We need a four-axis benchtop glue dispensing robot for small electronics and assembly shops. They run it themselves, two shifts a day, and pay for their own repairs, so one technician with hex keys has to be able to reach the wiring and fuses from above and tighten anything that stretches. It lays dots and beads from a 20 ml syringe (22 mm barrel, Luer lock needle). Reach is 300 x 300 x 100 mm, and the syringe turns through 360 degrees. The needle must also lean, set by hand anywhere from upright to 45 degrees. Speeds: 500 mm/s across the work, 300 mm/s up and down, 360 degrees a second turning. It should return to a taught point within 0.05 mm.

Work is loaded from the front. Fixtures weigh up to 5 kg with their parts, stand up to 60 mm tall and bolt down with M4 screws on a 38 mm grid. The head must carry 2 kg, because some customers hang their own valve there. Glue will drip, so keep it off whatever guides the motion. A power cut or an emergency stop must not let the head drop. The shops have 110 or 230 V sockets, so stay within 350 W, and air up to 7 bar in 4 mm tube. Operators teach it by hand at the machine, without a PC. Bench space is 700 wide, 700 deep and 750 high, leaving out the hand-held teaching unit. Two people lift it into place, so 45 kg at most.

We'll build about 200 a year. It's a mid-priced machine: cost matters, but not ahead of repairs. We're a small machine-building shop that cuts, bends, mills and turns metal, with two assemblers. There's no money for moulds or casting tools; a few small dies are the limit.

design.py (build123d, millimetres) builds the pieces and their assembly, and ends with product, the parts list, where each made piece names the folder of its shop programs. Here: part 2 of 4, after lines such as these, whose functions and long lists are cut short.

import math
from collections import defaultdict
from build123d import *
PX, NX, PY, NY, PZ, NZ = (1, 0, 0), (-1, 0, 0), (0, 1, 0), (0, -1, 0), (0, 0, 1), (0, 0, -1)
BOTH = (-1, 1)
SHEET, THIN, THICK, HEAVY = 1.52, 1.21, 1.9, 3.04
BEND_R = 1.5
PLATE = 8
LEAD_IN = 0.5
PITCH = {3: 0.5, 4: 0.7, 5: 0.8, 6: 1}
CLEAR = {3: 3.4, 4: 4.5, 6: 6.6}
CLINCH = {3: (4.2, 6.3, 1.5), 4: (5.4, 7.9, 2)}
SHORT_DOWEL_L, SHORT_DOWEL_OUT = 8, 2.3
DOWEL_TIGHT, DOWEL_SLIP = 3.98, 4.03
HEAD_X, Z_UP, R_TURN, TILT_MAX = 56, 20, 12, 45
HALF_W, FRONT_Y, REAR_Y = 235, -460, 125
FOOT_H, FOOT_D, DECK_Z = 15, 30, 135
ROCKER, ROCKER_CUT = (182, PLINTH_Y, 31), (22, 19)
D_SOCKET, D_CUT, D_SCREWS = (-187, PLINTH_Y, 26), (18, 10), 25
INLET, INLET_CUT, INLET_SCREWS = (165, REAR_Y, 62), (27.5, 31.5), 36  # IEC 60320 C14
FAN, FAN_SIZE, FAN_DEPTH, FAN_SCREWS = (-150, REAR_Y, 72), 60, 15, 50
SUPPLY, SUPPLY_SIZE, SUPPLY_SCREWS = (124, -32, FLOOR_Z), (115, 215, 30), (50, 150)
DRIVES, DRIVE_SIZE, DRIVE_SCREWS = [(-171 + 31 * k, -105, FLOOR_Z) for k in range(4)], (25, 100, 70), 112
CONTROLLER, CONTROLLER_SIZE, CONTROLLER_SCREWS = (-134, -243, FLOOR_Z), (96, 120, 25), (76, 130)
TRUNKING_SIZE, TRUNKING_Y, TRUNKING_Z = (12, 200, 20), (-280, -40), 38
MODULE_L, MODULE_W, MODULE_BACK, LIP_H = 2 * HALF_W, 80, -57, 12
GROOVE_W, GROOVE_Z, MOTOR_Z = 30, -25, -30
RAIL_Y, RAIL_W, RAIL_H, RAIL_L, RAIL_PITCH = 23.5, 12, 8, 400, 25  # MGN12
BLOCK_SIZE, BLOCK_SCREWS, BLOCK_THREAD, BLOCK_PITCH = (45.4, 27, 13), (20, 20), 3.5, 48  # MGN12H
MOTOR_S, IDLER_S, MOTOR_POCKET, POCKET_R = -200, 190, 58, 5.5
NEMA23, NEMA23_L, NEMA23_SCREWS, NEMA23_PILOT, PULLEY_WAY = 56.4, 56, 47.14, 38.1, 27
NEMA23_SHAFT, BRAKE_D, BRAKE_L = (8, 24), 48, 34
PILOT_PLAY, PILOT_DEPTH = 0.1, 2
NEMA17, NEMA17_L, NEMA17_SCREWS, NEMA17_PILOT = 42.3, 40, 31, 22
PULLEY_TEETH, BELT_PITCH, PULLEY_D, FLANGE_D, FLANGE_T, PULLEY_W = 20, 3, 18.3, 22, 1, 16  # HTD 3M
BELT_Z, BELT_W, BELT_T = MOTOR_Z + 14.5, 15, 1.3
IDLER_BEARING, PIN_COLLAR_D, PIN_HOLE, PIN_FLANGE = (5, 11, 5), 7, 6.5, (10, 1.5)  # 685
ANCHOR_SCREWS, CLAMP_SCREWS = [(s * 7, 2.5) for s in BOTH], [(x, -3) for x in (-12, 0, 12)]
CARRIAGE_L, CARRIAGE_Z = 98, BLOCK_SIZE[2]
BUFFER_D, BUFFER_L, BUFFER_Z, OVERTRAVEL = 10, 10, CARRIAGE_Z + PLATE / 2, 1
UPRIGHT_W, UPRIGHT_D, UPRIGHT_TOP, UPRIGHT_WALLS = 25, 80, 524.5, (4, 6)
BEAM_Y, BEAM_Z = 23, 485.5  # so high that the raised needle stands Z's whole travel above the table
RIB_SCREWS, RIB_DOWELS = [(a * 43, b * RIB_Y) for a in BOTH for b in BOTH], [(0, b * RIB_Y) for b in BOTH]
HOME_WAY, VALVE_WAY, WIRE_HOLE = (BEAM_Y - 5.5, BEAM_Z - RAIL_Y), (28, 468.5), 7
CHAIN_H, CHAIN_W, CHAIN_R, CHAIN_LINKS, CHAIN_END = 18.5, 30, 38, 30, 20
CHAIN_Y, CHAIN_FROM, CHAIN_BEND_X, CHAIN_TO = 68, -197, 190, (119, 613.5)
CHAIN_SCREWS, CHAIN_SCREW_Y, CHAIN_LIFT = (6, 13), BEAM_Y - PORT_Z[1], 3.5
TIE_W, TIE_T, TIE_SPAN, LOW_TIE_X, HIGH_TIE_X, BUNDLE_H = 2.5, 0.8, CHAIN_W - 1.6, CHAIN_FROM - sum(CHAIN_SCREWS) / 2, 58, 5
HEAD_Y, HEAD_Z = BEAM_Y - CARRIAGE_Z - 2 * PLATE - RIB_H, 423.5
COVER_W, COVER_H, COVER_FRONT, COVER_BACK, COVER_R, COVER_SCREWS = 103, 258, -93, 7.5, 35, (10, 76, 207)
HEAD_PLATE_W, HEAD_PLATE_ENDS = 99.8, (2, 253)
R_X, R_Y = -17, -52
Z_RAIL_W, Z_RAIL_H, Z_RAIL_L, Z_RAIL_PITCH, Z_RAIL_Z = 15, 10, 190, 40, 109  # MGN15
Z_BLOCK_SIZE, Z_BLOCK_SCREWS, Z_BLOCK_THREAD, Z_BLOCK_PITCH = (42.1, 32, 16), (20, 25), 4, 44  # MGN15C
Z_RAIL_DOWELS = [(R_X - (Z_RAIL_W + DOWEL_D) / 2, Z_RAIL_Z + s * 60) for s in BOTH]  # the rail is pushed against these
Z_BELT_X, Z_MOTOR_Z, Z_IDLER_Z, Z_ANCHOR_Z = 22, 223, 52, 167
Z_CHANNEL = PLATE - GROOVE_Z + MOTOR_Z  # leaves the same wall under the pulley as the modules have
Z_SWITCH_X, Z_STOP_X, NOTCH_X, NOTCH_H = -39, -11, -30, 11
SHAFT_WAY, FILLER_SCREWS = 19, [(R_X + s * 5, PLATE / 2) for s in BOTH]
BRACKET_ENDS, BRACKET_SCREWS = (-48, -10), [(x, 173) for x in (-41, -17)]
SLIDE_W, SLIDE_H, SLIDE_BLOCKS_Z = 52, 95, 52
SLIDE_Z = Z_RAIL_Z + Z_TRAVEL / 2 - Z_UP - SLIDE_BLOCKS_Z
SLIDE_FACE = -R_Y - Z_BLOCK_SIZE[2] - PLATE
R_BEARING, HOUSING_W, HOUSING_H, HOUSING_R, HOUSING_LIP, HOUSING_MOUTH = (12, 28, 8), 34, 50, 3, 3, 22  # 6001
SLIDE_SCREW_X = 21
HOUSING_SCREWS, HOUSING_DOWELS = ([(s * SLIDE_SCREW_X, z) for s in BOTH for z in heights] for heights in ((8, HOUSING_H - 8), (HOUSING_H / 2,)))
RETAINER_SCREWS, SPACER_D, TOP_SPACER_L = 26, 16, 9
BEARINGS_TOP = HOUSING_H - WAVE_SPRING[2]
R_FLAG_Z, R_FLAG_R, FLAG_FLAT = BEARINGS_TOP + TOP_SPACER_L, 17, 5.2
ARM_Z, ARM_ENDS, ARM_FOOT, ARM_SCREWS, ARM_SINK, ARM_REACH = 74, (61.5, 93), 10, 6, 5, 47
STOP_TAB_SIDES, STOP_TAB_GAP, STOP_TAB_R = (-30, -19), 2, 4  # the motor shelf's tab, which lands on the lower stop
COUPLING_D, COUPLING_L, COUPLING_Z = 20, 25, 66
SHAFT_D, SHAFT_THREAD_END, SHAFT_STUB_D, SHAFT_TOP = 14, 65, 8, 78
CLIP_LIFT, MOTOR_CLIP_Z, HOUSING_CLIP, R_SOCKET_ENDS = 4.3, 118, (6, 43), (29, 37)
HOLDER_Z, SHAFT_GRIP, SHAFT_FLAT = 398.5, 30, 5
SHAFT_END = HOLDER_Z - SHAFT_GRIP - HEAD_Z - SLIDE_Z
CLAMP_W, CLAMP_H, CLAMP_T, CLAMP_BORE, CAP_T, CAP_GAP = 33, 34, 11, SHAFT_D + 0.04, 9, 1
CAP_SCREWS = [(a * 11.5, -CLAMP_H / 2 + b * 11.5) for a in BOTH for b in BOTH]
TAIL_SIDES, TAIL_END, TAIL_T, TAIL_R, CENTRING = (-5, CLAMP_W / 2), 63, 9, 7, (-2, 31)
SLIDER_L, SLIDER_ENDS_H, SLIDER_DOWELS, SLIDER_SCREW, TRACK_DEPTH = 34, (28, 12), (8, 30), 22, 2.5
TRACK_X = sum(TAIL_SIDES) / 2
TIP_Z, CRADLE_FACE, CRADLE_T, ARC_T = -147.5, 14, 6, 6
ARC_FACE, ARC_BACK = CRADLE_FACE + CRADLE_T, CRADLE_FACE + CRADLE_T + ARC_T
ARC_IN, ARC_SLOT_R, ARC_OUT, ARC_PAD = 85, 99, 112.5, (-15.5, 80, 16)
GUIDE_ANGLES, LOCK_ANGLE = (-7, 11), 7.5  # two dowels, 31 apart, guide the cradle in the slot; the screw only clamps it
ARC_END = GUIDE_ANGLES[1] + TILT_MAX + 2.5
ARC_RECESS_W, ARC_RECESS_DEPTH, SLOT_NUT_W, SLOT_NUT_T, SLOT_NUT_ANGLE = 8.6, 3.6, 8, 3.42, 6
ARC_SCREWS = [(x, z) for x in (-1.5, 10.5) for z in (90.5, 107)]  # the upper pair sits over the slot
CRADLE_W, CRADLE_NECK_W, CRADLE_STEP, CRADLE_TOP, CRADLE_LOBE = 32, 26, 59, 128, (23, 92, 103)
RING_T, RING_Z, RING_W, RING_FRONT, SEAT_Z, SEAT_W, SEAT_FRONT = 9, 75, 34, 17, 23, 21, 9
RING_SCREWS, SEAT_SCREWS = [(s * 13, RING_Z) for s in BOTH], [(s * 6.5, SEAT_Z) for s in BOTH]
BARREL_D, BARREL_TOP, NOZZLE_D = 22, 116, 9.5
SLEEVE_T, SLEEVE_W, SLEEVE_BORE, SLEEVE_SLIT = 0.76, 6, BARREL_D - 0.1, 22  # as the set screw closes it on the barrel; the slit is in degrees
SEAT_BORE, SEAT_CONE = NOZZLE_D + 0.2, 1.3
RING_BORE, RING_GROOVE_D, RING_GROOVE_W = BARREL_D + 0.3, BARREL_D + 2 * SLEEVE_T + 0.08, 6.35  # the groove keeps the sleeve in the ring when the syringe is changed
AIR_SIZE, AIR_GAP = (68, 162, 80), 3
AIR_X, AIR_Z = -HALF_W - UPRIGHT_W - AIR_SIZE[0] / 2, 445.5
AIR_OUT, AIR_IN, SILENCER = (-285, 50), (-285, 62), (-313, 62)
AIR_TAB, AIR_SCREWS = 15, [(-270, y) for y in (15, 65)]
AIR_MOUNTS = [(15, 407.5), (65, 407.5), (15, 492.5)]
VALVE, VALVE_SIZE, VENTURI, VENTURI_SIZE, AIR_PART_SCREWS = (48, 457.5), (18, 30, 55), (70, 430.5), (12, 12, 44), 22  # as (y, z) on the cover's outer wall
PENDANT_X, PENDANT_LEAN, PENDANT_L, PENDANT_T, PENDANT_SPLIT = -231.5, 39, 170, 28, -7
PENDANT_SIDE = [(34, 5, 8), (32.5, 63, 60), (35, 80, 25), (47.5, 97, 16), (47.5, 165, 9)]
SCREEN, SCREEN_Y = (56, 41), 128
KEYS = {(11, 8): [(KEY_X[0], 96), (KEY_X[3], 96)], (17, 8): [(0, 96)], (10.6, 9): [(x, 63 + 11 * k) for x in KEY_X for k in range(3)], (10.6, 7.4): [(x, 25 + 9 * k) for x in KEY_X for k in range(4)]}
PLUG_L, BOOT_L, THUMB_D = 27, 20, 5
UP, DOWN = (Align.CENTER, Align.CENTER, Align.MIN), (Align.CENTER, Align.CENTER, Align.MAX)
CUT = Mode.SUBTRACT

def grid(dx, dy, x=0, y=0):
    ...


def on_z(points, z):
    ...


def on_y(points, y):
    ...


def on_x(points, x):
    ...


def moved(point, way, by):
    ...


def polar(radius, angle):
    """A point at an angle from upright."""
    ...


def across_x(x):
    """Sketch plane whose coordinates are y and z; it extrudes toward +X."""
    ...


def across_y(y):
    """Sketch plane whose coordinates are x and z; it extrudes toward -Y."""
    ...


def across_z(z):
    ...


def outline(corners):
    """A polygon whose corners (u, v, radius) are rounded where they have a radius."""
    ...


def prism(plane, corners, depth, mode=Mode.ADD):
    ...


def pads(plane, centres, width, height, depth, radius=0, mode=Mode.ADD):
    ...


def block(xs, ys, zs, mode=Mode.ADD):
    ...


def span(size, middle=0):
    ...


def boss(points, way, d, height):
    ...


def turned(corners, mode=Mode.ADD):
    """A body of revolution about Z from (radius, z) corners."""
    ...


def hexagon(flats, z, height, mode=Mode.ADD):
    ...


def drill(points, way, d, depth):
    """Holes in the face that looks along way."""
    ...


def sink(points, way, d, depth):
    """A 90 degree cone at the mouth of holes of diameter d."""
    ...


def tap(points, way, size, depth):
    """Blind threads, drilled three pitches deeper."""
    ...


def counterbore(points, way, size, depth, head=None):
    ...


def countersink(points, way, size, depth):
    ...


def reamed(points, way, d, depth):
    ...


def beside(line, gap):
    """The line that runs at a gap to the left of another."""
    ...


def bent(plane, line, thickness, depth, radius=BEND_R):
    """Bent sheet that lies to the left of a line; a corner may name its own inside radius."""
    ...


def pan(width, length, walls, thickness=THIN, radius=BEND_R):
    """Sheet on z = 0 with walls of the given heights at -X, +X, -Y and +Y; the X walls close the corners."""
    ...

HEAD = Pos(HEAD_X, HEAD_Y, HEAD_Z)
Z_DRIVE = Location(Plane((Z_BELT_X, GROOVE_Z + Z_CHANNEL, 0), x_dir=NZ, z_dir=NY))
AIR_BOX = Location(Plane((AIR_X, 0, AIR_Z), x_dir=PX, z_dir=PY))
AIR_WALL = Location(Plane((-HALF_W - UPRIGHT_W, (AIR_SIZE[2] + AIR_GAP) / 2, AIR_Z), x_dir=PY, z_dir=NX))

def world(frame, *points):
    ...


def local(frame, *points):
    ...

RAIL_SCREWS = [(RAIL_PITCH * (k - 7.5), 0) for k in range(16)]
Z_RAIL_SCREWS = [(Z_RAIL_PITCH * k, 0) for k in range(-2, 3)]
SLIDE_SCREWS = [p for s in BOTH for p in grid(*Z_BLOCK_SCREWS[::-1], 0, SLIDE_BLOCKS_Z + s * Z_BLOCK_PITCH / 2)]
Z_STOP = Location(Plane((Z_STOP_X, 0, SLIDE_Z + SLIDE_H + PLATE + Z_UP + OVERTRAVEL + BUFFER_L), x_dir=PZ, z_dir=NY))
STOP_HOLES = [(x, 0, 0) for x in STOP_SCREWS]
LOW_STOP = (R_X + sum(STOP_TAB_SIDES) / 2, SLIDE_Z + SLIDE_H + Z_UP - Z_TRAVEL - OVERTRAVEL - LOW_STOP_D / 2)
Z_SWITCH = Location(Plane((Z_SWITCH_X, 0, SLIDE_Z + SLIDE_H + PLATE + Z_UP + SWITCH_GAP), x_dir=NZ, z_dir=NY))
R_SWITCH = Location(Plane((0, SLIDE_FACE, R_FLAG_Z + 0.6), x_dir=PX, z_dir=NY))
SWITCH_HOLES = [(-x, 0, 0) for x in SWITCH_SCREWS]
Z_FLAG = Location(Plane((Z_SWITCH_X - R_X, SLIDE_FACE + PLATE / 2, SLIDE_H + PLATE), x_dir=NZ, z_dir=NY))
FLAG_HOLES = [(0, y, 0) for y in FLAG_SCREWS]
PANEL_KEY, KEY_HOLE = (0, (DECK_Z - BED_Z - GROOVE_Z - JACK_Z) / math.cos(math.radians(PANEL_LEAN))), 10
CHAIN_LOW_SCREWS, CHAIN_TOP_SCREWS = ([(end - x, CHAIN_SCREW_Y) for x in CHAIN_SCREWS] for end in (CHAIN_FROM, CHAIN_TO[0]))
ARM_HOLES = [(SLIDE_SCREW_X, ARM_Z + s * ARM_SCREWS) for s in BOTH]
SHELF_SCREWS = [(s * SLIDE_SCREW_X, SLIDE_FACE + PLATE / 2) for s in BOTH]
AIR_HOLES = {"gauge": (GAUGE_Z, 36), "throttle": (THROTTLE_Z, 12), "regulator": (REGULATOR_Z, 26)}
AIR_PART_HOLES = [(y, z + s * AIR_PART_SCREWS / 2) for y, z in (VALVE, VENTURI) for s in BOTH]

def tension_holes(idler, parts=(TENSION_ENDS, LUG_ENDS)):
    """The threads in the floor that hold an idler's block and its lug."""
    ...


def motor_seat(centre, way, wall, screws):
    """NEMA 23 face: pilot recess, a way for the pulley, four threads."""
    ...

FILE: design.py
# Head


def make_head_plate():
    half, (low, top) = HEAD_PLATE_W / 2, HEAD_PLATE_ENDS
    ribs = BEAM_Z - HEAD_Z
    with BuildPart() as plate:
        prism(across_y(PLATE), [(-half, low), (half, low), (half, top), (NOTCH_X, top), (NOTCH_X, top - NOTCH_H, 4), (-half, top - NOTCH_H)], PLATE)
        block(span(GROOVE_W, Z_BELT_X), (0, Z_CHANNEL), HEAD_PLATE_ENDS, CUT)
        counterbore([(x, 0, ribs + z) for x, z in RIB_SCREWS], NY, 4, PLATE)
        reamed([(x, PLATE, ribs + z) for x, z in RIB_DOWELS], PY, DOWEL_SLIP, PLATE)
        reamed(on_y(Z_RAIL_DOWELS, 0), NY, DOWEL_TIGHT, PLATE)
        drill([(R_X, 0, Z_RAIL_Z + z) for z, _ in Z_RAIL_SCREWS] + world(Z_SWITCH, *SWITCH_HOLES) + world(Z_STOP, *STOP_HOLES) + world(Z_DRIVE, *on_z(tension_holes(-Z_IDLER_Z), GROOVE_Z)), NY, 3, PLATE)
        drill(on_y([LOW_STOP, *BRACKET_SCREWS], 0), NY, 4, PLATE)
        motor_seat((Z_BELT_X, PLATE, Z_MOTOR_Z), PY, PLATE, on_y(grid(NEMA23_SCREWS, NEMA23_SCREWS, Z_BELT_X, Z_MOTOR_Z), PLATE))
        tap(on_z(FILLER_SCREWS, low), NZ, 3, 8)
        for s in BOTH:
            tap([(s * half, PLATE / 2, z) for z in COVER_SCREWS], (s, 0, 0), 3, 6)
    return plate.part


def make_head_cover_side():
    """Welded into each side of the cover; drawn on x = 0."""
    front, top = COVER_FRONT + THIN, COVER_H - THIN
    with BuildPart() as side:
        prism(across_x(0), [(front, THIN, BEND_R), (COVER_BACK, THIN), (COVER_BACK, top), (front, top, COVER_R)], THIN)
        drill([(0, PLATE / 2, z) for z in COVER_SCREWS], NX, CLEAR[3], THIN)
    return side.part


def make_head_cover():
    with BuildPart() as cover:
        bent(across_x(-COVER_W / 2), [(COVER_BACK, COVER_H), (COVER_FRONT, COVER_H, COVER_R), (COVER_FRONT, 0), (COVER_BACK, 0)], THIN, COVER_W)
        # The cover slides on over the shaft
        pads(across_z(0), [(R_X, PLATE)], SHAFT_WAY, 2 * (PLATE - R_Y) + SHAFT_WAY, THIN, SHAFT_WAY / 2, CUT)
    return cover.part


def make_slot_filler():
    """Closes the cover's slot behind the shaft."""
    with BuildPart() as filler:
        with BuildSketch():
            with Locations((R_X, PLATE)):
                RectangleRounded(SHAFT_WAY - 1, PLATE - R_Y - SHAFT_WAY / 2, 1.5, align=(Align.CENTER, Align.MAX))
        extrude(amount=HEAVY)
        countersink(on_z(FILLER_SCREWS, 0), NZ, 3, HEAVY)
    return filler.part


def make_chain_bracket():
    (left, right), top = BRACKET_ENDS, CHAIN_TO[1] - HEAD_Z
    ys, end = span(CHAIN_W, CHAIN_Y - HEAD_Y), CHAIN_TO[0] - HEAD_X - 1
    with BuildPart() as bracket:
        bent(across_x(left), [(ys[0], top), (PLATE, top), (PLATE, BRACKET_SCREWS[0][1] - 7)], HEAVY, right - left, 3)
        prism(across_z(top), [(left, ys[0] - 5), (right, ys[0] - 5), (right, ys[0]), (end, ys[0], 2), (end, ys[1], 2), (left, ys[1], 6)], -HEAVY)
        drill(on_y(BRACKET_SCREWS, PLATE), NY, CLEAR[4], HEAVY)
        drill(local(HEAD, *on_z(CHAIN_TOP_SCREWS, CHAIN_TO[1])), PZ, CLINCH[3][0], HEAVY)
        # Notches for the cable tie
        pads(across_z(top), [(HIGH_TIE_X - HEAD_X, y) for y in ys], 2 * TIE_W, CHAIN_W - TIE_SPAN, -HEAVY, mode=CUT)
    return bracket.part


# Slide and R axis


def make_z_slide():
    with BuildPart() as slide:
        with BuildSketch(across_y(SLIDE_FACE + PLATE)):
            Rectangle(SLIDE_W, SLIDE_H, align=(Align.CENTER, Align.MIN))
        extrude(amount=PLATE)
        counterbore(on_y(SLIDE_SCREWS, SLIDE_FACE), NY, 3, PLATE)
        drill(on_y(HOUSING_SCREWS, SLIDE_FACE), NY, 4, PLATE)
        reamed(on_y(HOUSING_DOWELS, SLIDE_FACE), NY, DOWEL_TIGHT, PLATE)
        drill(on_y(ARM_HOLES, SLIDE_FACE) + world(R_SWITCH, *SWITCH_HOLES), NY, 3, PLATE)
        tap(on_z(SHELF_SCREWS, SLIDE_H), PZ, 4, 8)
    return slide.part


def make_r_housing():
    half, flange = HOUSING_W / 2, SLIDE_FACE - PLATE
    side = [(SLIDE_W / 2, SLIDE_FACE, 0), (SLIDE_W / 2, flange, 0), (half, flange, 0), (half, -half, HOUSING_R)]
    with BuildPart() as housing:
        prism(Plane.XY, side + [(-x, y, r) for x, y, r in side[::-1]], HOUSING_H)
        drill([(0, 0, HOUSING_H)], PZ, HOUSING_MOUTH, HOUSING_H)
        drill([(0, 0, HOUSING_H)], PZ, R_BEARING[1], HOUSING_H - HOUSING_LIP)
        sink([(0, 0, HOUSING_H)], PZ, R_BEARING[1], LEAD_IN)
        tap(on_z(grid(RETAINER_SCREWS, RETAINER_SCREWS), HOUSING_H), PZ, 3, 6)
        drill(on_y(HOUSING_SCREWS, flange), NY, CLEAR[4], PLATE)
        reamed(on_y(HOUSING_DOWELS, SLIDE_FACE), PY, DOWEL_SLIP, PLATE)
    return housing.part


def make_bearing_retainer():
    with BuildPart() as retainer:
        with BuildSketch():
            RectangleRounded(HOUSING_W, HOUSING_W, HOUSING_R)
            Circle(HOUSING_MOUTH / 2 + 1, mode=CUT)
            with GridLocations(RETAINER_SCREWS, RETAINER_SCREWS, 2, 2):
                Circle(CLEAR[3] / 2, mode=CUT)
        extrude(amount=SHEET)
    return retainer.part


SPACER_BORE, INNER_SPACER_L = R_BEARING[0] + 0.1, BEARINGS_TOP - HOUSING_LIP - 2 * R_BEARING[2]
SPACER_CHAMFER = 0.3


def spacer(bore, outside, length):
    with BuildPart() as sleeve:
        with BuildSketch():
            Circle(outside / 2)
            Circle(bore / 2, mode=CUT)
        extrude(amount=length)
        chamfer(sleeve.edges().filter_by(GeomType.CIRCLE).group_by(Axis.Z)[-1], SPACER_CHAMFER)
    return sleeve.part


def make_inner_spacer():
    return spacer(SPACER_BORE, SPACER_D, INNER_SPACER_L)


def make_top_spacer():
    return spacer(SPACER_BORE, SPACER_D, TOP_SPACER_L)


def make_r_flag():
    """A half disc: the switch tells on which side of zero the shaft stands, so homing never winds up the air tube."""
    with BuildPart() as flag:
        with BuildSketch() as vane:
            Circle(R_FLAG_R)
            Rectangle(2 * R_FLAG_R, 3 * R_FLAG_R, align=(Align.MAX, Align.CENTER), mode=CUT)
            fillet(vane.vertices().group_by(Axis.X)[0], 1)
            Circle(SPACER_D / 2 + 1)
            Circle(SPACER_BORE / 2 + 0.1, mode=CUT)
            with Locations((0, -FLAG_FLAT - 0.15)):
                Rectangle(SHAFT_STUB_D, 2, align=(Align.CENTER, Align.MAX))
        extrude(amount=THIN)
    return flag.part


SHAFT_SEAT_D = R_BEARING[0] + 0.01  # k5
SHAFT_THREAD_D, SHAFT_THREAD_PITCH, SHAFT_THREAD_CHAMFER = 12, 1, 0.7
SHAFT_FLAT_L, FLAG_FLAT_Z = SHAFT_GRIP + 0.5, R_FLAG_Z - 1.5
SHAFT_RELIEF = (R_FLAG_Z - 2.5, R_FLAG_Z - 0.5, 10.2)


def make_r_shaft():
    r, seat, stub, (low, high, relief) = SHAFT_D / 2, SHAFT_SEAT_D / 2, SHAFT_STUB_D / 2, SHAFT_RELIEF
    thread = SHAFT_THREAD_D / 2
    with BuildPart() as shaft:
        turned([(0, SHAFT_END), (r - LEAD_IN, SHAFT_END), (r, SHAFT_END + LEAD_IN), (r, HOUSING_LIP), (seat, HOUSING_LIP), (seat, low), (relief / 2, low), (relief / 2, high), (thread, high),
                (thread, SHAFT_THREAD_END - SHAFT_THREAD_CHAMFER), (thread - SHAFT_THREAD_CHAMFER, SHAFT_THREAD_END), (stub, SHAFT_THREAD_END),
                (stub, SHAFT_TOP - LEAD_IN), (stub - LEAD_IN, SHAFT_TOP), (0, SHAFT_TOP)])
        # The flats clock the home flag and the syringe holder
        block(span(SHAFT_D), (-r, -FLAG_FLAT), (FLAG_FLAT_Z, SHAFT_THREAD_END), CUT)
        block(span(SHAFT_D), (-r, -SHAFT_FLAT), (SHAFT_END, SHAFT_END + SHAFT_FLAT_L), CUT)
    return shaft.part


def make_motor_shelf():
    front, back = -NEMA17 / 2 - 1, SLIDE_FACE + PLATE + 1.5
    (outer, inner), tab_end = STOP_TAB_SIDES, -R_Y - STOP_TAB_GAP
    tab = [(inner, back, STOP_TAB_R), (inner, tab_end, 1), (outer, tab_end, 1), (outer, SLIDE_FACE)]
    with BuildPart() as shelf:
        prism(across_z(SLIDE_H), [*tab, (front, SLIDE_FACE - 12, 8), (front, front, 3), (-front, front, 3), (-front, SLIDE_FACE - 12, 8),
                                  (SLIDE_W / 2, SLIDE_FACE - 4), (SLIDE_W / 2, back)], PLATE)
        top = SLIDE_H + PLATE
        drill([(0, 0, top)], PZ, NEMA17_PILOT + PILOT_PLAY, PLATE)
        sink([(0, 0, top)], PZ, NEMA17_PILOT + PILOT_PLAY, LEAD_IN)
        counterbore(on_z(grid(NEMA17_SCREWS, NEMA17_SCREWS), SLIDE_H), NZ, 3, PLATE, 4)
        counterbore(on_z(SHELF_SCREWS, top), PZ, 4, PLATE)
        drill(world(Z_FLAG, *FLAG_HOLES), PZ, 3, PLATE)
    return shelf.part


ARM_UNDER = GROOVE_Z + Z_CHANNEL - CARRIAGE_Z - R_Y
ARM_ANCHOR_HOLES = [(Z_BELT_X - R_X + y, Z_ANCHOR_Z - SLIDE_Z + x) for x, y in ANCHOR_SCREWS]


def make_belt_arm():
    left, right, front = SLIDE_SCREW_X - ARM_FOOT / 2, SLIDE_SCREW_X + ARM_FOOT / 2, ARM_UNDER - PLATE
    with BuildPart() as arm:
        prism(across_z(ARM_ENDS[0]), [(left, SLIDE_FACE), (left, front), (ARM_REACH, front), (ARM_REACH, ARM_UNDER), (right, ARM_UNDER), (right, SLIDE_FACE)], ARM_ENDS[1] - ARM_ENDS[0])
        counterbore(on_y(ARM_HOLES, front), NY, 3, SLIDE_FACE - front, ARM_SINK)
        counterbore(on_y(ARM_ANCHOR_HOLES, front), NY, 4, PLATE)
    return arm.part


# Syringe holder


def make_drop_plate():
    half, left = CLAMP_W / 2, TAIL_SIDES[0]

    def track(first, last):
        """Middle, width and length of the way that two of the slider's pins sweep."""
        start, end = ARC_BACK + first - CENTRING[1], ARC_BACK + last - CENTRING[0]
        return [(TRACK_X, (start + end) / 2)], DOWEL_SLIP, end - start + DOWEL_SLIP

    with BuildPart() as plate:
        block(span(CLAMP_W), (0, CLAMP_T), (-CLAMP_H, 0))
        prism(across_z(-CLAMP_H), [(-half, 0), (half, 0), (half, TAIL_END, 2), (left, TAIL_END, 2), (left, CLAMP_T, TAIL_R), (-half, CLAMP_T)], TAIL_T)
        drill([(0, 0, 0)], PZ, CLAMP_BORE, SHAFT_GRIP)
        tap(on_y(CAP_SCREWS, 0), NY, 3, 7)
        pads(across_z(-CLAMP_H), *track(*SLIDER_DOWELS), TRACK_DEPTH, DOWEL_SLIP, CUT)
        pads(across_z(-CLAMP_H), *track(SLIDER_SCREW - 0.5, SLIDER_SCREW + 0.5), TAIL_T, DOWEL_SLIP, CUT)
    return plate.part


SLIDER_TOP = -TIP_Z - CLAMP_H
SLIDER_PINS, SLIDER_THREAD = ([(TRACK_X, ARC_BACK + y, SLIDER_TOP) for y in ys] for ys in (SLIDER_DOWELS, [SLIDER_SCREW]))


def make_slider():
    (front_h, rear_h), rear = SLIDER_ENDS_H, ARC_BACK + SLIDER_L
    with BuildPart() as slider:
        prism(across_x(TAIL_SIDES[0]), [(ARC_BACK, SLIDER_TOP), (ARC_BACK, SLIDER_TOP - front_h), (ARC_BACK + 10, SLIDER_TOP - front_h, 3), (rear, SLIDER_TOP - rear_h, 3), (rear, SLIDER_TOP)],
              TAIL_SIDES[1] - TAIL_SIDES[0])
        reamed(SLIDER_PINS, PZ, DOWEL_TIGHT, SHORT_DOWEL_L)
        tap(SLIDER_THREAD, PZ, 4, 8)
        tap(on_y(ARC_SCREWS, ARC_BACK), NY, 3, 7)
    return slider.part


def make_clamp_cap():
    front = -CAP_GAP - CAP_T
    with BuildPart() as cap:
        with BuildSketch():
            with Locations((0, front + CAP_T / 2)):
                Rectangle(CLAMP_W, CAP_T)
            Rectangle(SHAFT_D + 0.6, 2 * SHAFT_FLAT, mode=CUT)
        extrude(amount=-CLAMP_H)
        counterbore(on_y(CAP_SCREWS, front), NY, 3, CAP_T)
    return cap.part


def slot_line(start, end):
    """The middle of the arc's slot between two angles from upright."""
    return Edge.make_circle(ARC_SLOT_R, start_angle=90 - end, end_angle=90 - start)


def make_arc_plate():
    left, low, pad_angle = ARC_PAD
    with BuildPart() as plate:
        with BuildSketch(across_y(ARC_BACK)) as face:
            with BuildLine():
                Polyline((0, ARC_OUT), (left, ARC_OUT), (left, low), polar(ARC_IN, pad_angle))
                RadiusArc(polar(ARC_IN, pad_angle), polar(ARC_IN, ARC_END), ARC_IN)
                Line(polar(ARC_IN, ARC_END), polar(ARC_OUT, ARC_END))
                RadiusArc(polar(ARC_OUT, ARC_END), (0, ARC_OUT), -ARC_OUT)
            make_face()
            fillet(face.vertices().sort_by(Axis.X)[-1], 6)
            fillet(face.vertices().sort_by_distance((left, low, 0))[0], 2)
            fillet(face.vertices().sort_by_distance(polar(ARC_IN, pad_angle))[0], 8)
            SlotArc(slot_line(GUIDE_ANGLES[0], GUIDE_ANGLES[1] + TILT_MAX), DOWEL_SLIP, mode=CUT)
        extrude(amount=ARC_T)
        # The slot nut runs in a recess behind the slot
        with BuildSketch(across_y(ARC_BACK)):
            Circle(ARC_SLOT_R + ARC_RECESS_W / 2)
            Circle(ARC_SLOT_R - ARC_RECESS_W / 2, mode=CUT)
        extrude(amount=ARC_RECESS_DEPTH, mode=CUT)
        countersink(on_y(ARC_SCREWS, ARC_FACE), NY, 3, ARC_T)
    return plate.part


GUIDE_PINS, LOCK_SCREW = [polar(ARC_SLOT_R, angle) for angle in GUIDE_ANGLES], polar(ARC_SLOT_R, LOCK_ANGLE)


def make_slot_nut():
    with BuildPart() as nut_plate:
        with BuildSketch():
            SlotArc(slot_line(*span(SLOT_NUT_ANGLE, LOCK_ANGLE)), SLOT_NUT_W)
        extrude(amount=SLOT_NUT_T)
        drill(on_z([LOCK_SCREW], SLOT_NUT_T), PZ, 4, SLOT_NUT_T)
    return nut_plate.part


def make_cradle():
    half, neck, foot, (lobe, low, high) = CRADLE_W / 2, CRADLE_NECK_W / 2, SEAT_Z - RING_T / 2, CRADLE_LOBE
    with BuildPart() as cradle:
        prism(across_y(ARC_FACE), [(-neck, foot + 5, 1), (-SEAT_W / 2, foot, 1), (SEAT_W / 2, foot, 1), (neck, foot + 5, 1), (neck, CRADLE_STEP - 5, 6), (half, CRADLE_STEP, 1), (half, low - 8, 6),
                                   (lobe, low, 2), (lobe, high, 2), (half - 4, CRADLE_TOP, 6), (-half, CRADLE_TOP, 8), (-half, CRADLE_STEP, 1), (-neck, CRADLE_STEP - 5, 6)], CRADLE_T)
        reamed(on_y(GUIDE_PINS, ARC_FACE), PY, DOWEL_TIGHT, CRADLE_T)
        drill(on_y([LOCK_SCREW], ARC_FACE), PY, CLEAR[4], CRADLE_T)
        drill(on_y(RING_SCREWS + SEAT_SCREWS, ARC_FACE), PY, CLEAR[3], CRADLE_T)
    return cradle.part


def barrel_ring(z, width, front, bore, cone, screws):
    """An eight-sided ring on the cradle's face; called inside the two rings."""
    half = width / 2
    side = [(half - 1, CRADLE_FACE), (half, CRADLE_FACE - 3), (half, half / 2 - front), (half / 2, -front)]
    prism(across_z(z - RING_T / 2), side + [(-x, y) for x, y in side[::-1]], RING_T)
    drill([(0, 0, z + RING_T / 2)], PZ, bore, RING_T)
    sink([(0, 0, z + RING_T / 2)], PZ, bore, cone)
    tap(on_y(screws, CRADLE_FACE), PY, 3, 7)


def make_barrel_ring():
    with BuildPart() as ring:
        barrel_ring(RING_Z, RING_W, RING_FRONT, RING_BORE, LEAD_IN, RING_SCREWS)
        with Locations((0, 0, RING_Z)):
            Cylinder(RING_GROOVE_D / 2, RING_GROOVE_W, mode=CUT)
        drill([(0, -RING_FRONT, RING_Z)], NY, 4, RING_FRONT / 2)
    return ring.part


def make_barrel_sleeve():
    """Sprung into the ring's groove with its slit to one side; the set screw closes it round the barrel."""
    with BuildPart() as sleeve:
        with BuildSketch(Plane.XZ.rotated((0, 0, SLEEVE_SLIT / 2))):
            with Locations((SLEEVE_BORE / 2, 0)):
                Rectangle(SLEEVE_T, SLEEVE_W, align=(Align.MIN, Align.CENTER))
        revolve(axis=Axis.Z, revolution_arc=360 - SLEEVE_SLIT)
    return sleeve.part


def make_barrel_seat():
    """The barrel's shoulder centres in its cone."""
    with BuildPart() as seat:
        barrel_ring(SEAT_Z, SEAT_W, SEAT_FRONT, SEAT_BORE, SEAT_CONE, SEAT_SCREWS)
    return seat.part


# Air box

AIR_ENDS, AIR_SIDE = span(AIR_SIZE[1], AIR_Z), AIR_X - AIR_SIZE[0] / 2
BULKHEAD_D = 12


def make_air_box_cover():
    width, height, depth = AIR_SIZE
    with BuildPart() as cover:
        pan(width, height, (depth, 0, depth, depth))
        for z, d in AIR_HOLES.values():
            drill(local(AIR_BOX, (AIR_X, 0, z)), NZ, d + 0.3, THIN)
        for z, way, ports in zip(AIR_ENDS, (PY, NY), ([AIR_IN, SILENCER], [AIR_OUT])):
            drill(local(AIR_BOX, *on_z(ports, z)), way, BULKHEAD_D + 0.3, THIN)
            drill(local(AIR_BOX, *on_z(AIR_SCREWS, z)), way, CLEAR[3], THIN)
        drill(local(AIR_BOX, *on_x(AIR_PART_HOLES, AIR_SIDE)), NX, CLEAR[3], THIN)
    return cover.part


def make_air_box_chassis():
    width, height, depth = AIR_SIZE
    wall = -HALF_W - UPRIGHT_W
    with BuildPart() as chassis:
        pan(depth - AIR_GAP, height - 2 * THIN, (0, width - THIN - 0.3, AIR_TAB, AIR_TAB))
        drill(local(AIR_WALL, *on_x(AIR_MOUNTS, wall)), NZ, CLEAR[4], THIN)
        drill(local(AIR_WALL, *on_x([VALVE_WAY], wall)), NZ, WIRE_HOLE + 4, THIN)
        for z, way in zip(AIR_ENDS, (PY, NY)):
            drill(local(AIR_WALL, *on_z(AIR_SCREWS, z)), way, CLINCH[3][0], 2 * THIN)
    return chassis.part


# Bought: guides, motors, belts and bearings


def guide_rail(width, height, length, holes):
    with BuildPart() as rail:
        with BuildSketch(across_x(-length / 2)):
            Rectangle(width, height, align=(Align.CENTER, Align.MIN))
            with Locations(*[(s * width / 2, height - 2.5) for s in BOTH]):
                Circle(1.2, mode=CUT)
        extrude(amount=length)
        drill(on_z(holes, height), PZ, 3.5, height)
        drill(on_z(holes, height), PZ, 6, 4.5)
    return rail.part


def guide_block(size, screws, thread, rail_w, rail_h):
    (length, width, top), under = size, size[2] - rail_h - 2 + (rail_h - 8) / 2
    with BuildPart() as runner:
        block(span(length - 13), span(width), (under, top))
        block(span(length), span(width - 1), (under, top - 0.5))
        with BuildSketch(across_x(-length / 2)):
            Rectangle(rail_w + 0.08, rail_h + 0.3, align=(Align.CENTER, Align.MIN))
            with Locations(*[(s * rail_w / 2, rail_h - 2.5) for s in BOTH]):
                Circle(1.17, mode=CUT)
        extrude(amount=length, mode=CUT)
        drill(on_z(grid(*screws), top), PZ, 3, thread)
        drill(on_z(grid(*screws), top), PZ, 3 - PITCH[3], thread + 0.5)
    return runner.part


def make_rail():
    return guide_rail(RAIL_W, RAIL_H, RAIL_L, RAIL_SCREWS)


def make_ball_block():
    return guide_block(BLOCK_SIZE, BLOCK_SCREWS, BLOCK_THREAD, RAIL_W, RAIL_H)


def make_z_rail():
    return guide_rail(Z_RAIL_W, Z_RAIL_H, Z_RAIL_L, Z_RAIL_SCREWS)


def make_z_ball_block():
    return guide_block(Z_BLOCK_SIZE, Z_BLOCK_SCREWS, Z_BLOCK_THREAD, Z_RAIL_W, Z_RAIL_H)


def nema23():
    """The face is z = 0, and the leads leave toward -X; called inside the two motors."""
    pads(Plane.XY, [(0, 0)], NEMA23, NEMA23, -5, 5)
    for size, start, length in ((NEMA23, -5, 7), (NEMA23 - 0.6, -12, NEMA23_L - 24), (NEMA23, 12 - NEMA23_L, 12)):
        with BuildSketch(across_z(start), mode=Mode.PRIVATE) as section:
            Rectangle(size, size)
            with GridLocations(NEMA23, NEMA23, 2, 2):
                RectangleRounded(19, 19, 4.5, mode=CUT)
        extrude(section.sketch, -length)
    boss([(0, 0, 0)], PZ, NEMA23_PILOT, 1.6)
    drill(on_z(grid(NEMA23_SCREWS, NEMA23_SCREWS), 0), PZ, 5, 5)
    drill([(0, 0, 1.6)], PZ, NEMA23_SHAFT[0] + 0.06, NEMA23_L - 2)
    drill([(0, 0, -12)], PZ, 30.4, NEMA23_L - 24)


def make_stepper():
    with BuildPart() as case:
        nema23()
    return case.part

def make_brake_stepper():
    """Springs close the brake on its rear end; 24 V opens it."""
    with BuildPart() as case:
        nema23()
        boss([(0, 0, -NEMA23_L)], NZ, BRAKE_D, BRAKE_L)
        chamfer(case.edges().sort_by(Axis.Z)[0], 1)
    return case.part


def rotor(shaft_d, shaft_l, body_d, length):
    with BuildPart() as spindle:
        turned([(0, 5 - length), (shaft_d / 2, 5 - length), (shaft_d / 2, 12.1 - length), (body_d / 2, 12.1 - length), (body_d / 2, -12.1), (shaft_d / 2, -12.1),
                (shaft_d / 2, shaft_l - 0.4), (shaft_d / 2 - 0.4, shaft_l), (0, shaft_l)])
        block((shaft_d / 2 - 0.5, shaft_d), span(shaft_d), (shaft_l - 15, shaft_l), CUT)
    return spindle.part


def make_stepper_rotor():
    return rotor(*NEMA23_SHAFT, 30, NEMA23_L)


def make_r_stepper():
    """NEMA 17; the face is z = 0, and its socket is on the +X side."""
    with BuildPart() as case:
        for corner, start, length in ((4, 0, 9), (6, -9, NEMA17_L - 18), (4, 9 - NEMA17_L, 9)):
            with BuildSketch(across_z(start)) as section:
                Rectangle(NEMA17, NEMA17)
                chamfer(section.vertices(), corner)
            extrude(amount=-length)
        boss([(0, 0, 0)], PZ, NEMA17_PILOT, 2)
        block((0, NEMA17 / 2 + CLIP_LIFT + 3), span(16), [-z for z in R_SOCKET_ENDS])
        drill(on_z(grid(NEMA17_SCREWS, NEMA17_SCREWS), 0), PZ, 3, 5)
        drill([(0, 0, 2)], PZ, 5.06, NEMA17_L - 2)
        drill([(0, 0, -12)], PZ, 25.4, NEMA17_L - 24)
    return case.part


def make_r_stepper_rotor():
    return rotor(5, 24, 25, NEMA17_L)


def toothed_wheel():
    """Teeth between two flanges, about z = 0; called inside the pulley and the idler."""
    half = PULLEY_W / 2
    with BuildSketch(mode=Mode.PRIVATE) as teeth:
        Circle(PULLEY_D / 2)
        with PolarLocations(PULLEY_D / 2 - 0.3, PULLEY_TEETH):
            Circle(0.95, mode=CUT)
    extrude(teeth.sketch, half, both=True)
    boss([(0, 0, -half - FLANGE_T), (0, 0, half)], PZ, FLANGE_D, FLANGE_T)


def make_pulley():
    """It has no hub: its two set screws lie under the teeth."""
    with BuildPart() as pulley:
        toothed_wheel()
        drill([(0, 0, PULLEY_W / 2 + FLANGE_T)], PZ, NEMA23_SHAFT[0] + 0.02, PULLEY_W + 2 * FLANGE_T)
        for way in (PX, PY):
            drill([moved((0, 0, 0), way, PULLEY_D / 2)], way, 3, PULLEY_D / 2)
    return pulley.part


def make_idler():
    top, seat = PULLEY_W / 2 + FLANGE_T, IDLER_BEARING[1] - 0.015  # N7
    with BuildPart() as idler:
        toothed_wheel()
        drill([(0, 0, top)], PZ, seat - 2, 2 * top)
        drill([(0, 0, top)], PZ, seat, top + IDLER_BEARING[2])
        sink([(0, 0, top)], PZ, seat, LEAD_IN)
    return idler.part


def belt(centres):
    with BuildPart() as loop:
        with BuildSketch():
            with Locations((centres / 2, 0)):
                SlotCenterToCenter(centres, PULLEY_D + 2 * BELT_T)
                SlotCenterToCenter(centres, PULLEY_D, mode=CUT)
        extrude(amount=BELT_W / 2, both=True)
    return loop.part


def make_belt():
    return belt(IDLER_S - MOTOR_S)


def make_z_belt():
    return belt(Z_MOTOR_Z - Z_IDLER_Z)


def ring(bore, outside, width):
    with BuildPart() as tube:
        with BuildSketch():
            Circle(outside / 2)
            Circle(bore / 2, mode=CUT)
        extrude(amount=width)
    return tube.part


def make_coupling():
    with BuildPart() as coupling:
        Cylinder(COUPLING_D / 2, COUPLING_L, align=UP)
        drill([(0, 0, 0)], NZ, SHAFT_STUB_D, COUPLING_L / 2)
        drill([(0, 0, COUPLING_L)], PZ, 5, COUPLING_L / 2)
        for z, way in ((0, 1), (COUPLING_L, -1)):
            block((0, COUPLING_D), span(1), (z, z + way * 8), CUT)
            block((-2, COUPLING_D), span(COUPLING_D), (z + way * 8, z + way * 8.8), CUT)
            drill([(6.5, -COUPLING_D / 2, z + way * 4)], NY, 5, 6)
            boss([(6.5, -6.5, z + way * 4)], PY, 4.5, 2.6)
            boss([(6.5, -4, z + way * 4)], PY, 2.5, 10)
    return coupling.part


def stud_buffer(d, height, size, stud):
    with BuildPart() as buffer:
        turned([(0, -stud), (size / 2, -stud), (size / 2, 0), (d / 2, 0), (d / 2, height, 1.5), (0, height)])
    return buffer.part


def make_buffer():
    return stud_buffer(BUFFER_D, BUFFER_L, 4, 6)


def make_foot():
    return stud_buffer(FOOT_D, FOOT_H, 6, 10)


def make_knob():
    with BuildPart() as knob:
        with BuildSketch():
            Circle(6)
            with PolarLocations(6.2, 18):
                Circle(0.55, mode=CUT)
        extrude(amount=5)
        boss([(0, 0, 0)], NZ, 4, 8)
    return knob.part


def make_home_switch():
    """A slotted optical switch: the fork stands at the origin, the foot and the lead point to -X."""
    with BuildPart() as switch:
        block(span(7), span(11.5), (0, 17))
        block((-23, 0), span(11.5), (0, 3))
        block((-23, -19.5), span(6), (0, 7.5))
        block(span(7), span(5), (7, 17), CUT)
        drill(on_z([hole[:2] for hole in SWITCH_HOLES], 3), PZ, 3.2, 3)
    return switch.part


def chain_pivots():
    """The links' pivots as (x, z): along the beam, round the bend, and up to the head."""
    low, end = BEAM_Z + (MODULE_W + CHAIN_H) / 2, Vector(CHAIN_TO[0], CHAIN_TO[1] + CHAIN_H / 2)
    centre = Vector(CHAIN_BEND_X, low + CHAIN_R)
    gap = end - centre
    turn = math.atan2(gap.Y, gap.X) - math.acos(CHAIN_R / gap.length) + math.pi / 2
    run, bend, leave = CHAIN_BEND_X - CHAIN_FROM, CHAIN_R * turn, centre + Vector(math.sin(turn), -math.cos(turn)) * CHAIN_R
    pitch = (run + bend + (end - leave).length) / CHAIN_LINKS
    points = []
    for s in (k * pitch for k in range(CHAIN_LINKS + 1)):
        angle = (s - run) / CHAIN_R
        p = Vector(CHAIN_FROM + s, low) if s < run else centre + Vector(math.sin(angle), -math.cos(angle)) * CHAIN_R if s < run + bend else leave + (end - leave).normalized() * (s - run - bend)
        points.append((p.X, p.Y))
    return points


def make_drag_chain():
    """Thirty links and two end brackets, about its middle plane y = 0."""
    pivots, half, wall = chain_pivots(), CHAIN_H / 2, 1.5
    line = [*pivots, (CHAIN_TO[0] - 6, pivots[-1][1])]
    inner, outer = beside(line, half), beside(line, -half)
    links = [Location(((ax + bx) / 2, (az + bz) / 2), math.degrees(math.atan2(bz - az, bx - ax))) for (ax, az), (bx, bz) in zip(pivots, pivots[1:])]
    with BuildSketch() as cheeks:
        with Locations(*links):
            with Locations((0.6, 0)):
                RectangleRounded(13, CHAIN_H - 3, 4)
                Circle(2.2, mode=CUT)
    with BuildSketch() as bars:
        with Locations(*[link * Pos(0, s * (half - wall / 2)) for s in BOTH for link in links[s > 0:]]):
            Rectangle(13, wall)
    with BuildPart() as chain:
        for s in BOTH:
            y = s * (CHAIN_W / 2 - 0.8)
            prism(across_y(y), inner + outer[::-1], s * wall)
            extrude(across_y(y) * cheeks.sketch, 0.8, dir=(0, s, 0))
        extrude(across_y(0) * bars.sketch, CHAIN_W / 2 - 1, both=True)
        for (x, z), holes in ((pivots[0], CHAIN_LOW_SCREWS), (pivots[-1], CHAIN_TOP_SCREWS)):
            floor = z - half
            block((x - CHAIN_END, x), span(CHAIN_W - 1.6), (floor, floor + wall))
            for s in BOTH:
                prism(across_y(s * (CHAIN_W / 2 - 0.8)), [(x - CHAIN_END, floor), (x, floor), (x, floor + CHAIN_H), (x - 3, floor + 12), (x - CHAIN_END, floor + 10)], s * wall)
            drill([(hx, hy - CHAIN_Y, floor + wall) for hx, hy in holes], PZ, CLEAR[3], wall)
        # The fixed end's seat for a cable tie
        floor = pivots[0][1] - half
        for zs in ((floor, floor + TIE_T), (floor + half - CHAIN_LIFT - BUNDLE_H / 2, floor + CHAIN_H)):
            block(span(TIE_W + 0.5, LOW_TIE_X), span(CHAIN_W), zs, CUT)
    return chain.part


def cable_tie(height):
    """Drawn tight about a bundle that runs along X, from z = 0 to height."""
    with BuildPart() as tie:
        pads(across_x(-TIE_W / 2), [(0, height / 2)], TIE_SPAN + 2 * TIE_T, height + 2 * TIE_T, TIE_W, TIE_T)
        block(span(TIE_W), span(TIE_SPAN), (0, height), CUT)
        block(span(TIE_W + 2), span(4), (height, height + 3.5))
    return tie.part


def make_lead_clip():
    """Self-adhesive; the lead runs along X."""
    with BuildPart() as clip:
        pads(Plane.XY, [(0, 0)], 12, 12, 1, 1.5)
        prism(across_x(-3), [(-3.2, 0), (3.2, 0), (3.2, CLIP_LIFT + 3.2, 3), (-3.2, CLIP_LIFT + 3.2, 3)], 6)
        drill([(3, 0, CLIP_LIFT)], PX, 4, 6)
    return clip.part


def make_mains_trunking():
    """Self-adhesive, with a snap-on lid; x = 0 is its back."""
    depth, length, height = TRUNKING_SIZE
    with BuildPart() as duct:
        with BuildSketch(across_y(length / 2)):
            with Locations((-depth / 2, 0)):
                RectangleRounded(depth, height, 1)
                Rectangle(depth - 2, height - 2, mode=CUT)
        extrude(amount=length)
    return duct.part


# Bought: syringe and air

BARREL_FOOT, BARREL_BORE = SEAT_Z + RING_T / 2, BARREL_D - 2.6


def make_syringe_barrel():
    r, bore, nozzle, shoulder = BARREL_D / 2, BARREL_BORE / 2, NOZZLE_D / 2, SEAT_BORE / 2 + SEAT_CONE
    with BuildPart() as barrel:
        pads(across_z(BARREL_TOP), [(0, 0)], 38, BARREL_D + 2, -2.5, 9)
        drill([(0, 0, BARREL_TOP)], PZ, BARREL_BORE, 2.5)
        turned([(3, 18), (nozzle, 18), (nozzle, BARREL_FOOT - shoulder + nozzle), (shoulder, BARREL_FOOT), (r, BARREL_FOOT + 2), (r, BARREL_TOP), (bore, BARREL_TOP),
                (bore, BARREL_FOOT + 3.5), (1, BARREL_FOOT + 1), (1, 24), (3, 24)])
    return barrel.part


def make_syringe_piston():
    r = BARREL_BORE / 2
    with BuildPart() as piston:
        turned([(0, 32), (1, 32), (r, 34.5), (r, 44), (r - 1, 44), (r - 1, 35.5), (1, 33.2), (0, 33.2)])
    return piston.part


CAP_TOP = BARREL_TOP + 21


def make_syringe_cap():
    with BuildPart() as cap:
        pads(across_z(BARREL_TOP - 5.5), [(0, 0)], 48, BARREL_D + 3, 10, 9)
        fillet(cap.edges().group_by(Axis.Z)[-1], 2)
        block(span(40), span(30), (BARREL_TOP - 2.5, BARREL_TOP), CUT)
        block(span(30), span(30), (BARREL_TOP - 5.5, BARREL_TOP), CUT)
        turned([(0, BARREL_TOP - 8), (BARREL_BORE / 2 - 1, BARREL_TOP - 8), (BARREL_BORE / 2, BARREL_TOP - 7), (BARREL_BORE / 2, BARREL_TOP + 4), (6, BARREL_TOP + 6), (3.6, BARREL_TOP + 8),
                (3.6, CAP_TOP - 8), (4.6, CAP_TOP - 7), (4.6, CAP_TOP - 2), (3.4, CAP_TOP), (0, CAP_TOP)])
        drill([(0, 0, CAP_TOP)], PZ, 4, 10)
        drill([(0, 0, CAP_TOP)], PZ, 2.5, 30)
    return cap.part


def make_needle_hub():
    with BuildPart() as hub:
        turned([(0.45, 11), (1.5, 11), (2.8, 14), (3, 18), (3, 24), (2, 24), (0.45, 15)])
    return hub.part


def make_gauge():
    with BuildPart() as gauge:
        turned([(0, -22), (18, -22), (18, 0), (20, 0), (20, 3.5, 1), (16, 5.4), (16, 4.5), (17, 4.5), (17, -1), (0.5, -1), (0.5, 2), (0, 2)])
        boss([(0, 0, -22)], NZ, 10, 16)
        boss([(0, 0, -33)], NY, 8, 9)
    return gauge.part


def make_gauge_dial():
    with BuildPart() as dial:
        Cylinder(17, 1, align=DOWN)
        Hole(1)
        with PolarLocations(14, 21, -45, 270, endpoint=True):
            Box(3, 0.5, 0.3, align=DOWN, mode=CUT)
    return dial.part


def make_gauge_pointer():
    with BuildPart() as pointer:
        Cylinder(2, 2, align=UP)
        prism(across_z(1), [(-5, -1), (14, -0.3), (14, 0.3), (-5, 1)], 0.6)
        Hole(0.5)
    return pointer.part


def disc(d, thickness):
    with BuildPart() as plate:
        Cylinder(d / 2, thickness, align=UP)
    return plate.part


def make_regulator():
    with BuildPart() as regulator:
        pads(across_z(-THIN), [(0, 0)], 36, 36, -39, 4)
        boss([(0, 0, -THIN)], PZ, AIR_HOLES["regulator"][1], 8)
        with BuildSketch(across_z(8 - THIN)):
            Circle(12.4)
            with PolarLocations(13, 12):
                Circle(1.4, mode=CUT)
        extrude(amount=17)
    return regulator.part


def make_throttle():
    with BuildPart() as throttle:
        turned([(0, -30), (5, -30), (8, -26), (8, -THIN), (6, -THIN), (6, 5), (2.5, 5), (2.5, 7), (5.5, 7), (5.5, 14, 1), (0, 14)])
    return throttle.part


def make_bulkhead():
    """A push-in fitting: its hexagon stands on z = 0."""
    with BuildPart() as fitting:
        hexagon(13, 0, 4.5)
        turned([(0, -12), (BULKHEAD_D / 2, -12), (BULKHEAD_D / 2, 1), (4.6, 4.5), (4.6, 7.5), (3.6, 7.5), (3.6, 9.5), (0, 9.5)])
        drill([(0, 0, 9.5)], PZ, 4, 22)
    return fitting.part


def make_silencer():
    with BuildPart() as silencer:
        hexagon(13, 0, 3)
        turned([(0, -12), (BULKHEAD_D / 2, -12), (BULKHEAD_D / 2, 6.5, 1), (0, 6.5)])
        drill([(0, 0, -12)], NZ, 4, 14)
    return silencer.part


def air_part(size):
    """The valve and the venturi: y = 0 is the face that lies on the wall."""
    with BuildPart() as body:
        pads(across_z(-size[2] / 2), [(0, -size[1] / 2)], size[0], size[1], size[2], 2)
        drill([(0, 0, s * AIR_PART_SCREWS / 2) for s in BOTH], PY, 3, 6)
    return body.part


# Bought: electrics


def make_push_button():
    with BuildPart() as button:
        turned([(0, -25), (6.5, -25), (6.5, -16), (8, -16), (8, 0), (9.3, 0), (9.3, 0.6), (7, 2), (6.2, 2), (6.2, 1), (5.9, 1), (5.9, 2), (3, 2.2), (0, 2.2)])
    return button.part


def make_stop_switch():
    with BuildPart() as switch:
        turned([(0, -32), (7.5, -32), (7.5, -14), (8, -14), (8, 0), (10.5, 0), (10.5, 4), (8, 7), (0, 7)])
    return switch.part


def make_stop_mushroom():
    with BuildPart() as mushroom:
        turned([(0, 7), (7, 7), (7, 10), (12.5, 11.5), (12.5, 18, 3), (4, 20.3), (0, 20.3)])
    return mushroom.part


def make_lamp_holder():
    with BuildPart() as holder:
        turned([(0, -14), (3, -14), (3, 0), (4.2, 0), (4.2, 0.8), (2.6, 2.6), (1.6, 2.6), (1.6, 0), (0, 0)])
    return holder.part


def make_lamp_lens():
    with BuildPart() as lens:
        turned([(0, 0), (1.6, 0), (1.6, 4.2, 1.4), (0, 4.2)])
    return lens.part


def make_rocker_switch():
    width, height = ROCKER_CUT[0] - 0.2, ROCKER_CUT[1] - 0.2
    with BuildPart() as switch:
        pads(Plane.XY, [(0, 0)], 25, 21, 2, 1)
        block(span(width), span(height), (-20, 0))
        for s in BOTH:
            prism(across_y(4), [(s * (width / 2 - 1), -SHEET - 0.05), (s * (width / 2 + 0.6), -SHEET - 0.05), (s * width / 2, -9), (s * (width / 2 - 1), -9)], 8)
            block((s * (width / 2 - 2), s * (width / 2 - 1)), span(height), (-20, 0), CUT)
        block(span(17.4), span(13.4), (0.5, 2), CUT)
    return switch.part


def make_rocker():
    with BuildPart() as rocker:
        prism(across_y(6.5), [(-8.5, 0.5), (8.5, 0.5), (8.5, 5.5), (0, 3), (-8.5, 2.4)], 13)
    return rocker.part


def d_shell(z, depth, grow=0, mode=Mode.ADD):
    """The trapezoid of a DE-9 connector."""
    prism(across_z(z), [(-7.4 - grow, -3.9 - grow, 2), (7.4 + grow, -3.9 - grow, 2), (8.6 + grow, 3.9 + grow, 2), (-8.6 - grow, 3.9 + grow, 2)], depth, mode)


D_HOLES, JACK_H = [(s * D_SCREWS / 2, 0) for s in BOTH], 5


def make_d_socket():
    with BuildPart() as socket:
        pads(across_z(-SHEET), [(0, 0)], 31, 12.5, -4, 1)
        d_shell(-12, 12 + JACK_H - 0.2)
        drill(on_z(D_HOLES, -SHEET), PZ, 3, 4)
    return socket.part


def make_d_plug():
    """Its face is z = 0; the shell and the thumb screws reach below it."""
    with BuildPart() as plug:
        prism(across_y(7), [(-15.5, 0), (15.5, 0), (15.5, 7, 1.5), (9, 9, 1.5), (8.5, 15, 2.5), (-8.5, 15, 2.5), (-9, 9, 1.5), (-15.5, 7, 1.5)], 14)
        turned([(0, 14), (4.6, 14), (3.6, BOOT_L), (0, BOOT_L)])
        d_shell(0, -3.2, 0.6)
        d_shell(0, -3.2, 0.05, CUT)
        boss(on_z(D_HOLES, 5), PZ, THUMB_D, PLUG_L - 5)
        boss(on_z(D_HOLES, 0), NZ, 3, 3)
    return plug.part


def make_round_socket():
    with BuildPart() as socket:
        turned([(0, -14), (6.5, -14), (6.5, -9), (8, -9), (8, 0), (9.5, 0), (9.5, 1.5), (8, 1.5), (8, 7), (6.6, 7), (6.6, -2), (0, -2)])
        boss(on_z(grid(5, 5), -2), PZ, 1.5, 7)
    return socket.part


def make_mains_inlet():
    with BuildPart() as inlet:
        prism(Plane.XY, [(-23, 0, 4), (-15, -17, 2), (15, -17, 2), (23, 0, 4), (15, 17, 2), (-15, 17, 2)], 3)
        pads(Plane.XY, [(0, 0)], INLET_CUT[0] - 0.5, INLET_CUT[1] - 0.5, -24, 2)
        prism(across_z(3), [(-12, -3), (12, -3), (12, 8), (7, 13), (-7, 13), (-12, 8)], -16, CUT)
        pads(across_z(-13), [(-7, 3), (7, 3), (0, 7)], 2, 4, 14)
        pads(across_z(3), [(0, -10)], 22, 8, -0.6, 1, CUT)
        drill([(s * INLET_SCREWS / 2, 0, 3) for s in BOTH], PZ, CLEAR[3], 3)
    return inlet.part


def make_fan():
    with BuildPart() as fan:
        with BuildSketch():
            RectangleRounded(FAN_SIZE, FAN_SIZE, 4)
            Circle(FAN_SIZE / 2 - 1.5, mode=CUT)
            with GridLocations(FAN_SCREWS, FAN_SCREWS, 2, 2):
                Circle(CLEAR[4] / 2, mode=CUT)
            Circle(13)
        extrude(amount=FAN_DEPTH)
        for angle in (45, 135):
            Box(FAN_SIZE, 3, 2, rotation=(0, 0, angle), align=UP)
        with Locations((0, 0, FAN_DEPTH / 2 + 1)):
            with PolarLocations(19, 7):
                Box(15.5, 13, 1, rotation=(40, 0, 0))
    return fan.part


def make_fan_guard():
    with BuildPart() as guard:
        with BuildSketch():
            for radius in (27, 21, 15, 9):
                Circle(radius + 0.8)
                Circle(radius - 0.8, mode=CUT)
            for angle in (45, 135):
                Rectangle(FAN_SCREWS * math.sqrt(2), 1.6, rotation=angle)
            with GridLocations(FAN_SCREWS, FAN_SCREWS, 2, 2):
                Circle(4)
                Circle(CLEAR[4] / 2, mode=CUT)
        extrude(amount=1.6)
    return guard.part


def make_power_supply():
    width, length, height = SUPPLY_SIZE
    with BuildPart() as supply:
        Box(width, length, height, align=UP)
        block(span(width - 12), (-length / 2, -length / 2 + 14), (18, height), CUT)
        pads(across_z(height), [(x, 55) for x in range(-24, 25, 6)], 3, 50, -1, 1.5, CUT)
        drill(on_z(grid(*SUPPLY_SCREWS), 0), NZ, 4, 5.5)
    return supply.part


PLUG_H = 8


def make_stepper_drive():
    width, length, height = DRIVE_SIZE
    with BuildPart() as drive:
        Box(width, length, height, align=UP)
        pads(Plane.XY, [(0, 0)], width, DRIVE_SCREWS + 8, 3, 2)
        pads(across_z(8), [(-width / 2, y) for y in range(-40, 41, 8)], 10, 5, height, mode=CUT)
        block(span(9), (-47, -25), (height, height + PLUG_H))
        block(span(9), (12, 48), (height, height + PLUG_H))
        drill([(0, s * DRIVE_SCREWS / 2, 3) for s in BOTH], PZ, CLEAR[3], 3)
    return drive.part


def make_motion_controller():
    width, length, height = CONTROLLER_SIZE
    with BuildPart() as controller:
        Box(width, length, height, align=UP)
        pads(Plane.XY, [(0, 0)], width, CONTROLLER_SCREWS[1] + 8, 3, 2)
        pads(across_z(height), [(0, s * (length / 2 - 7)) for s in BOTH], width - 16, 9, PLUG_H)
        pads(across_z(height), [(s * (width / 2 - 7), 0) for s in BOTH], 9, length - 32, PLUG_H)
        drill(on_z(grid(*CONTROLLER_SCREWS), 3), PZ, CLEAR[3], 3)
    return controller.part


def grommet(width, length, grip):
    """For a hole of that size in a wall from z = 0 to -grip."""
    with BuildPart() as rubber:
        for grow, z, depth in ((3, 0, 1.2), (0, 0, -grip), (3, -grip, -1.2)):
            pads(across_z(z), [(0, 0)], width + grow, length + grow, depth, width + grow)
        pads(across_z(1.2), [(0, 0)], width - 2, length - 2, -grip - 2.4, width, CUT)
    return rubber.part


def make_round_grommet():
    r, grip = WIRE_HOLE / 2, UPRIGHT_WALLS[0]
    with BuildPart() as rubber:
        turned([(r - 1, 1.2), (r + 1.5, 1.2), (r + 1.5, 0), (r, 0), (r, -grip), (r + 1.5, -grip), (r + 1.5, -grip - 1.2), (r - 1, -grip - 1.2)])
    return rubber.part


def make_key_plug():
    """Closes the key hole in the sloped panel."""
    r = KEY_HOLE / 2
    with BuildPart() as rubber:
        turned([(0, 1.2), (r + 1.5, 1.2), (r + 1.5, 0), (r, 0), (r, -SHEET), (r + 1.5, -SHEET), (r + 1.5, -SHEET - 1.2), (0, -SHEET - 1.2)])
    return rubber.part


# Bought: teach pendant


def pendant_outline(inset=0):
    side = [(x - inset, y + inset * (y < 10) - inset * (y > 160), r - inset) for x, y, r in PENDANT_SIDE]
    return outline([(0, inset, 110), *side, (0, PENDANT_L + 1 - inset, 200), *[(-x, y, r) for x, y, r in side[::-1]]])


def pendant_shell(face, radius):
    """A shell from the split to a face, 2 thick at the face and 3 at the sides; called inside the two halves."""
    way = 1 if face > 0 else -1
    shell = extrude(across_z(PENDANT_SPLIT) * pendant_outline(), abs(face - PENDANT_SPLIT), dir=(0, 0, way), mode=Mode.PRIVATE)
    add(shell.fillet(radius, shell.edges().group_by(Axis.Z)[-(way > 0)]))
    extrude(across_z(PENDANT_SPLIT) * pendant_outline(3), abs(face - PENDANT_SPLIT) - 2, dir=(0, 0, way), mode=CUT)


def make_pendant_front():
    face = PENDANT_T / 2
    with BuildPart() as shell:
        pendant_shell(face, 5)
        block(span(33), (0, 8), (PENDANT_SPLIT, 7.5))
        pads(across_z(face), [(0, SCREEN_Y)], SCREEN[0] + 4, SCREEN[1] + 4, -0.8, 2, CUT)
        pads(across_z(face), [(0, SCREEN_Y)], *SCREEN, -2, 1, CUT)
        for (width, height), spots in KEYS.items():
            pads(across_z(face), spots, width + 0.4, height + 0.4, -2, 1.7, CUT)
        pads(across_y(0), [(0, 0)], 20.4, 10, -4, 2, CUT)
        drill(on_y(D_HOLES, 0), NY, 3, 5)
    return shell.part


def make_pendant_back():
    with BuildPart() as shell:
        pendant_shell(-PENDANT_T / 2, 5)
        # The hanger
        prism(across_z(PENDANT_SPLIT), [(-27, PENDANT_L - 3.5), (27, PENDANT_L - 3.5), (23.5, PENDANT_L + 17, 6), (-23.5, PENDANT_L + 17, 6)], -4)
        pads(across_z(PENDANT_SPLIT), [(0, PENDANT_L + 7.5)], 36, 8, -4, 3.5, CUT)
    return shell.part
